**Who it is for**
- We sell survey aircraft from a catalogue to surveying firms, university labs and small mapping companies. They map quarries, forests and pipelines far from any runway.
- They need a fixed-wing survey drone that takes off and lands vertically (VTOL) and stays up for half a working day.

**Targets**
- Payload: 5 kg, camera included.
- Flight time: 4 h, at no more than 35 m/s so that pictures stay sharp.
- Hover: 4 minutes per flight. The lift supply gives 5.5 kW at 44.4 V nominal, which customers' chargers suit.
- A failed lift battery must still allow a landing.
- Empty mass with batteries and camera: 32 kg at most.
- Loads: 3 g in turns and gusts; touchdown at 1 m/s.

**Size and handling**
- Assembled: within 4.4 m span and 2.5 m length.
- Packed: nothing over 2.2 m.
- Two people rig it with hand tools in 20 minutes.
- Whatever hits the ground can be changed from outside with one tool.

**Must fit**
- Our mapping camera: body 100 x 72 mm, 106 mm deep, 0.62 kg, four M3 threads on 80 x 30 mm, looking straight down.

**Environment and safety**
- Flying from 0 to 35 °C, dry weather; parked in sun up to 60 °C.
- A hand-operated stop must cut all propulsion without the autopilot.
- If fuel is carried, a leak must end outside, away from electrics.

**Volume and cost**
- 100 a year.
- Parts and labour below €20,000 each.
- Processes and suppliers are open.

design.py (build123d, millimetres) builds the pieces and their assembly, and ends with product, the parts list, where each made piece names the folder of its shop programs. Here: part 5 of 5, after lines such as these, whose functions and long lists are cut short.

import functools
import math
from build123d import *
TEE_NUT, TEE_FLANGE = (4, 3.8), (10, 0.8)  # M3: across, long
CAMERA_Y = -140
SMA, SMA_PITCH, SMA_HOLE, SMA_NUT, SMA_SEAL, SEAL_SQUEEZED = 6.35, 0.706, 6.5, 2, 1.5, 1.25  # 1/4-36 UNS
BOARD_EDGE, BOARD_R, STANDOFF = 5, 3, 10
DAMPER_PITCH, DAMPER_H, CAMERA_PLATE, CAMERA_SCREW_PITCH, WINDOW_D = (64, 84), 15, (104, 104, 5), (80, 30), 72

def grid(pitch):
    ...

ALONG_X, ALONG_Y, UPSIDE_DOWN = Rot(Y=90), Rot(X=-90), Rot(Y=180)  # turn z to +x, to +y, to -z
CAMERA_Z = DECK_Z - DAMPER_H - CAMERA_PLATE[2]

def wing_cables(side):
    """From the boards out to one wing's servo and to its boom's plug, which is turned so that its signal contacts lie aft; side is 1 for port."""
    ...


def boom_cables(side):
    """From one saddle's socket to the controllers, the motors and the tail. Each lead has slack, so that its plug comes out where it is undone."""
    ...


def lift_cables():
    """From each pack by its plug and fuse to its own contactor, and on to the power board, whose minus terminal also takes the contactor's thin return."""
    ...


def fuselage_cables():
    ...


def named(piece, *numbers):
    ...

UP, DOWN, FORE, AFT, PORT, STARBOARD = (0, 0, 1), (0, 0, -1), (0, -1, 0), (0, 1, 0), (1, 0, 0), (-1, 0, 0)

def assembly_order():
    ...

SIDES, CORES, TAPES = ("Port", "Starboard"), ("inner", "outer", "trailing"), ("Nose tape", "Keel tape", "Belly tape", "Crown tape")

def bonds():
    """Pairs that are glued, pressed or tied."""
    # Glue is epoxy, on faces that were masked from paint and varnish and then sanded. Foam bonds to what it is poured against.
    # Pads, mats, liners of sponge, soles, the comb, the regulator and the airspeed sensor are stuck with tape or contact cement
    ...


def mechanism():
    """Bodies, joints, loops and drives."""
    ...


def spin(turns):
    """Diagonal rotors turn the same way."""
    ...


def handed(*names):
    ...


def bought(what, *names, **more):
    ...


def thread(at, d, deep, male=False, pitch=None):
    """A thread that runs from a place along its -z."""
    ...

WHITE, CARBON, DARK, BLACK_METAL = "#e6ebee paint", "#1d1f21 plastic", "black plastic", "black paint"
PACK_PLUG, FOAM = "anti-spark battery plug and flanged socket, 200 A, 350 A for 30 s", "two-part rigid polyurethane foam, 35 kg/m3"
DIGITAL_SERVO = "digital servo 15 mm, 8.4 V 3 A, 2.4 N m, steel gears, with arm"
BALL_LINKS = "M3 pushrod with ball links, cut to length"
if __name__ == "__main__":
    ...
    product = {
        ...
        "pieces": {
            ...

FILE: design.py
            **bought("sealed push button 5 V, M12", "Arming button", finish="red plastic", grams=8, threads=[thread(Pos(), 12, 10, True, 0.75)]),
            **bought("sealed latching stop button, two break contacts 60 V 1 A, M12", "Stop button", finish="red plastic", grams=12, threads=[thread(Pos(), 12, 10, True, 0.75)]),
            **bought("panel nut M12 x 0.75", "Panel nut", finish="brass", grams=2, threads=[thread(Pos(0, 0, 2.5), 12, 2.5, False, 0.75)]),
            **bought(DIGITAL_SERVO, "Servo", finish=BLACK_METAL, grams=36),
            **bought(DIGITAL_SERVO, "Servo arm", finish="aluminium", grams=5),
            **bought(BALL_LINKS, "Pushrod", finish=DARK, grams=4),
            **bought(BALL_LINKS, "Throttle rod", finish="steel", grams=22),
            **bought(BALL_LINKS, "Link ball", finish="brass", grams=0.6),
            **bought("carbon tube 30 x 26", "Joiner tube", finish=CARBON, grams=112),
            **bought("carbon tube 12 x 8", "Rear tube", finish=CARBON, grams=12),
            **bought("roll-wrapped carbon tube 42 x 40, cut to length and drilled", "Boom tube", finish=CARBON, grams=280),
            **bought("roll-wrapped telescopic carbon tube 45 x 42.2, cut to length and slotted", "Boom doubler", finish=CARBON, grams=41),
            **{name: {"bought": FOAM, "finish": "yellow foam", "material": "foam", "grams": grams} for names, grams in (
                (handed("inner core"), 75), (handed("outer core"), 109), (handed("trailing core"), 8), (["Stabiliser core"], 50)) for name in names},
            **{name: {"bought": "glass tape 30 wide in epoxy", "finish": "white plastic", "grams": grams} for name, grams in zip(TAPES, (10, 3, 15, 9))},
            **bought("thin-walled plastic tube 18 x 17", "Wing conduit", finish=DARK, grams=12),
            **bought("thin-walled plastic tube 8 x 7", "Aileron conduit", finish=DARK, grams=7),
            **bought("thin-walled plastic tube 8 x 7", "Elevator conduit", finish=DARK, grams=8),
            **bought("white tape dot 16", "Well patch", finish=WHITE, grams=0.1),
            **bought("carbon tube 12 x 10", "Stabiliser tube", finish=CARBON, grams=63),
            **bought("pultruded carbon strip 10 x 2", "Spar cap", finish=CARBON, grams=47),
            **bought("draw latch 65 mm, 400 N, with safety catch", "Wing latch", finish="stainless steel", grams=12),
            **bought("latch keeper stud M4", "Latch keeper", finish="stainless steel", grams=2, threads=[thread(Pos(), 4, 8, True)]),
            **bought("blind-mate plug, 4 x 100 A at 11 mm pitch and 12 x 5 A, its contacts released from the front", "Wing plug", finish=DARK, grams=34),
            **bought("blind-mate socket, 4 x 100 A at 11 mm pitch and 12 x 5 A, its floating contacts released from the front", "Root socket", "Saddle socket", finish=DARK, grams=38),
            **bought("keyed plug and socket, 2 x 100 A at 11 mm pitch and 2 signal contacts", "Controller plug", finish="yellow plastic", grams=24),
            **bought("three pairs of insulated 6 mm bullet connectors, 100 A", "Motor plug", finish="yellow plastic", grams=21),
            **bought("smart lithium polymer battery 12S 44.4 V 8 Ah 30C, with protection board and thermistor", "Lift battery", finish="#2b3f66 plastic", grams=2100),
            **bought("lithium-ion battery 2S6P 7.4 V 21 Ah 40 A, with protection and thermistor", "Avionics battery", finish="#2b3f66 plastic", grams=600),
            **bought("lithium-ion battery 2S2P 7.4 V 7 Ah, with protection and thermistor", "Ignition battery", finish="#2b3f66 plastic", grams=200),
            **bought("MIDI fuse 175 A 58 V in a covered holder", "Main fuse", finish=DARK, grams=45),
            **bought("MIDI fuse 100 A 58 V, with two screws and two press-fit board terminals", "Branch fuse", finish=DARK, grams=18),
            **bought("solid-state contactor 60 V 250 A, 500 A for 30 s, blocking both ways, with precharge, voltage-match interlock and stop input", "Contactor", finish=BLACK_METAL, grams=140),
            **bought("standby regulator, 60 V to 5 V 3 A, with two fused diode inputs", "Standby regulator", finish=DARK, grams=18),
            **bought("latching servo plug and socket, 3 poles 5 A", "Tail plug", finish=DARK, grams=2),
            **bought(PACK_PLUG, "Battery socket", "Battery plug", finish="yellow plastic", grams=28),
            **bought("hook-and-loop strap 20 x 660", "Battery strap", finish="black fabric", material="fabric", grams=16),
            **bought("hook-and-loop strap 20 x 270", "Avionics strap", "Ignition strap", finish="black fabric", material="fabric", grams=7),
            **bought("autopilot 5 V 2.5 W with two supply inputs, three IMUs, barometer, compass and dual RTK receiver", "Autopilot", finish="orange plastic", grams=110),
            **bought("telemetry radio 5 V 5 W", "Radio", finish=BLACK_METAL, grams=120),
            **bought("differential airspeed sensor 5 V", "Airspeed sensor", finish=DARK, grams=8),
            **bought("pitot-static tube 4 mm", "Pitot tube", finish="stainless steel", grams=9),
            **bought("SMA bulkhead jack", "Antenna bulkhead", finish="brass", grams=4, threads=[thread(Pos(0, 0, 10), SMA, 13, True, SMA_PITCH)]),
            **bought("sealing washer 11 x 6.35 x 1.5", "Antenna seal", finish="black rubber", material="rubber EPDM", grams=0.2),
            **bought("SMA panel nut 1/4-36", "Antenna nut", finish="brass", grams=1, threads=[thread(Pos(0, 0, SMA_NUT), SMA, SMA_NUT, False, SMA_PITCH)]),
            **bought("helical GNSS antenna 28 x 58, SMA", "Satellite antenna", finish=DARK, grams=25, threads=[thread(UPSIDE_DOWN, SMA, 8, False, SMA_PITCH)]),
            **bought("whip antenna 900 MHz, SMA", "Whip antenna", finish=DARK, grams=24, threads=[thread(UPSIDE_DOWN, SMA, 8, False, SMA_PITCH)]),
            **bought("mapping camera 61 MP with 35 mm lens, 7.4 V 6 W", "Camera", finish=BLACK_METAL, grams=620, threads=[thread(Pos(*p), 3, 7) for p in grid(CAMERA_SCREW_PITCH)]),
            **bought("optical glass disc 72 x 2", "Camera window", finish="clear", material="glass", grams=20),
            **bought("rubber damper 12 x 15, M3 female", "Camera damper", finish="black rubber", grams=3, threads=[thread(Pos(0, 0, DAMPER_H), 3, DAMPER_H)]),
            **bought("brass spacer M3 x 10, female", "Board standoff", finish="brass", material="brass C360", grams=1.7, threads=[thread(Pos(0, 0, STANDOFF), 3, STANDOFF)]),

            **bought("INSERT M3x4", "Ledge insert", "Latch insert", "Cover insert"),
            **bought("INSERT M4x6", "Keeper insert", "Fin insert", "Stabiliser insert"),
            **bought("tee nut M3, four prongs", "Tray nut", material="steel DC01", grams=0.7, threads=[thread(Pos(0, 0, TEE_NUT[1]), 3, TEE_NUT[1] + TEE_FLANGE[1])]),
            **bought("TAPPING 2.2x6.5", "Servo screw", "Cover screw"),
            **bought("ISO7380 M3x6", "Board screw"),
            **bought("ISO7380 M3x8", "Tray screw", "Standoff screw", "Damper screw", "Latch screw", "Controller screw"),
            **bought("ISO7380 M3x10", "Plate screw", "Camera screw"),
            **bought("ISO7380 M3x8", "Hatch screw", finish=WHITE),
            **bought("ISO7380 M4x10", "Fin screw", "Lid screw"),
            **bought("ISO7380 M4x25", "Stabiliser screw"),
            **bought("ISO7380 M5x35", "Leg bolt"),
            **bought("ISO4762 M2x8", "Throttle servo screw"),
            **bought("ISO4762 M3x16", "Link screw"),
            **bought("ISO4762 M3x20", "Propeller screw"),
            **bought("ISO4762 M4x12", "Motor screw", finish="blackened steel"),
            **bought("ISO4762 M4x30", "Pusher screw", finish="blackened steel"),
            **bought("ISO4762 M5x16", "Boom bolt", "Engine screw", "Yoke screw"),
            **bought("ISO4762 M5x35", "Engine bolt"),
            **bought("ISO7380 M5x45", "Spinner screw"),
            **bought("ISO4762 M5x55", "Silencer bolt"),
            **bought("ISO4032 M2", "Throttle servo nut"),
            **bought("ISO10511 M3", "Link nut"),
            **bought("ISO7089 M5", "Yoke washer"),
            **bought("wedge-locking washer pair M5, DIN 25201", "Boom washer", finish="steel", material="steel C45", grams=0.5),
        },
        **mechanism(),
        "joins": bonds(),
        # Lift rail: two 12S packs, 44.4 V, 125 A in hover, 320 A at full thrust, 400 A at the controllers' limit. Each pack, good for 240 A, has its own 200 A plug,
        #   175 A fuse, 6 AWG leads and contactor, and can hover the aircraft alone. A contactor blocks both ways when open, and closes only when its pack is within
        #   0.5 V of the precharged rail, so a full pack never meets a flown one. Then the power board, with its shunts, its terminals of 250 and 180 A and a 100 A fuse for each controller; a 12 AWG pair
        #   through 100 A contacts at root and saddle to each 100 A controller; three 12 AWG phases inside the boom to each motor.
        #   Each contactor's control, and the standby regulator's input on it, returns by a thin lead to the board's minus terminal, which is never switched.
        # Stop button, on the nose and 300 outside the nearest rotor disc: one contact opens both contactors; the other has its own lead to the ignition module,
        #   where it lies in series with the optical cut, so that neither needs the autopilot. It stays pressed while hatches, packs or propellers are handled.
        # Servo rail: the avionics battery, 7.4 V 155 Wh, 20 A peak; servos, camera and logic take 24 W on average, 120 Wh in five hours. On the servo board each
        #   servo (3 A) and the camera has its own fuse, supply pin and return, and a divider tells the autopilot the battery's voltage.
        # Logic rail: 5 V 3 A for autopilot, radio, airspeed sensor and satellite antennas, from the servo board's regulator behind a fuse of its own; the standby
        #   regulator feeds the autopilot's second input from either lift pack, through a diode each, ahead of the contactors.
        # Ignition rail: its own battery, 7.4 V 1 A, through the kill switch to the ignition module, whose optical cut also opens when the autopilot's signal stops.
        # Signals: the autopilot's outputs go by the servo board into one loom for each side (two controllers, aileron, rudder; elevator to starboard) and
        #   to the throttle servo and the shutter. Its inputs: shunt, both batteries' voltages, engine speed, airspeed, the camera's feedback, two antennas, and the
        #   arming button. The rotors have neither brakes nor encoders; each servo has its own position sensor.
        # The thin grey leads have several cores, drawn as one; the controllers' signal cores, ring lugs and small plugs at the units' ends aren't drawn
        "cables": [*lift_cables(), *fuselage_cables(), *wing_cables(1), *wing_cables(-1), *boom_cables(1), *boom_cables(-1)],
        # Every screw in a metal thread goes in with medium thread locker. Of those that are undone in the field, the booms' bolts have wedge-locking washers,
        #   and the screws of fins and hatches a locking patch.
        # Plugs, sockets, joiner blocks, posts and hinge lugs are glued while they sit in their mates, the motor mounts with their feet on one flat table;
        #   the skins are closed in their forming tools, and cables are laid before a shell is closed
        # The cured liners are buttered with epoxy and slid over their skeletons. The bladder goes through the tank's mouth rolled up, and comes out the same way.
        # The lift packs are changed one at a time, with the stop button pressed. With both out, the centre of gravity lies nearly over the rear feet,
        #   so for storage the tail comes off first.
        "order": assembly_order(),
        "tools": [{"on": "Camera plate-1", "at": [0, CAMERA_Y, CAMERA_Z], "payload_kg": 5}],
        "balances": True,
        "show": [
            {"move": {"port aileron": 20, "starboard aileron": 20, "elevator": 25, "port rudder": 25, "starboard rudder": -25}, "seconds": 0.7},
            {"move": {"port aileron": 0, "starboard aileron": 0, "elevator": 0, "port rudder": 0, "starboard rudder": 0, "throttle": -35, "pusher": 360, **spin(1)}, "seconds": 0.9},
            {"move": {"pusher": 1080, **spin(5)}, "seconds": 1.5, "steady": True},
            {"move": {"throttle": 35, "elevator": -15, "pusher": 2520, **spin(7)}, "seconds": 1.2},
            {"move": {"port aileron": -20, "starboard aileron": -20, "elevator": -25, "port rudder": -25, "starboard rudder": 25, "pusher": 3960}, "seconds": 1, "steady": True},
            {"move": {"port aileron": 0, "starboard aileron": 0, "elevator": 0, "port rudder": 0, "starboard rudder": 0, "throttle": 0, "pusher": 4680, **spin(10)}, "seconds": 1.2},
        ],
        "spec": {"grams": 25100, "size": [3920, 2220, 660], "volts": 44.4, "watts": 5500,
                 "loads": [*[{"on": mount, "newtons": 160, "way": UP} for mount in named("Motor mount", 1, 2)], {"on": "Engine-1", "newtons": 140, "way": FORE}]},  # a lift rotor's full thrust, and the pusher's
    }
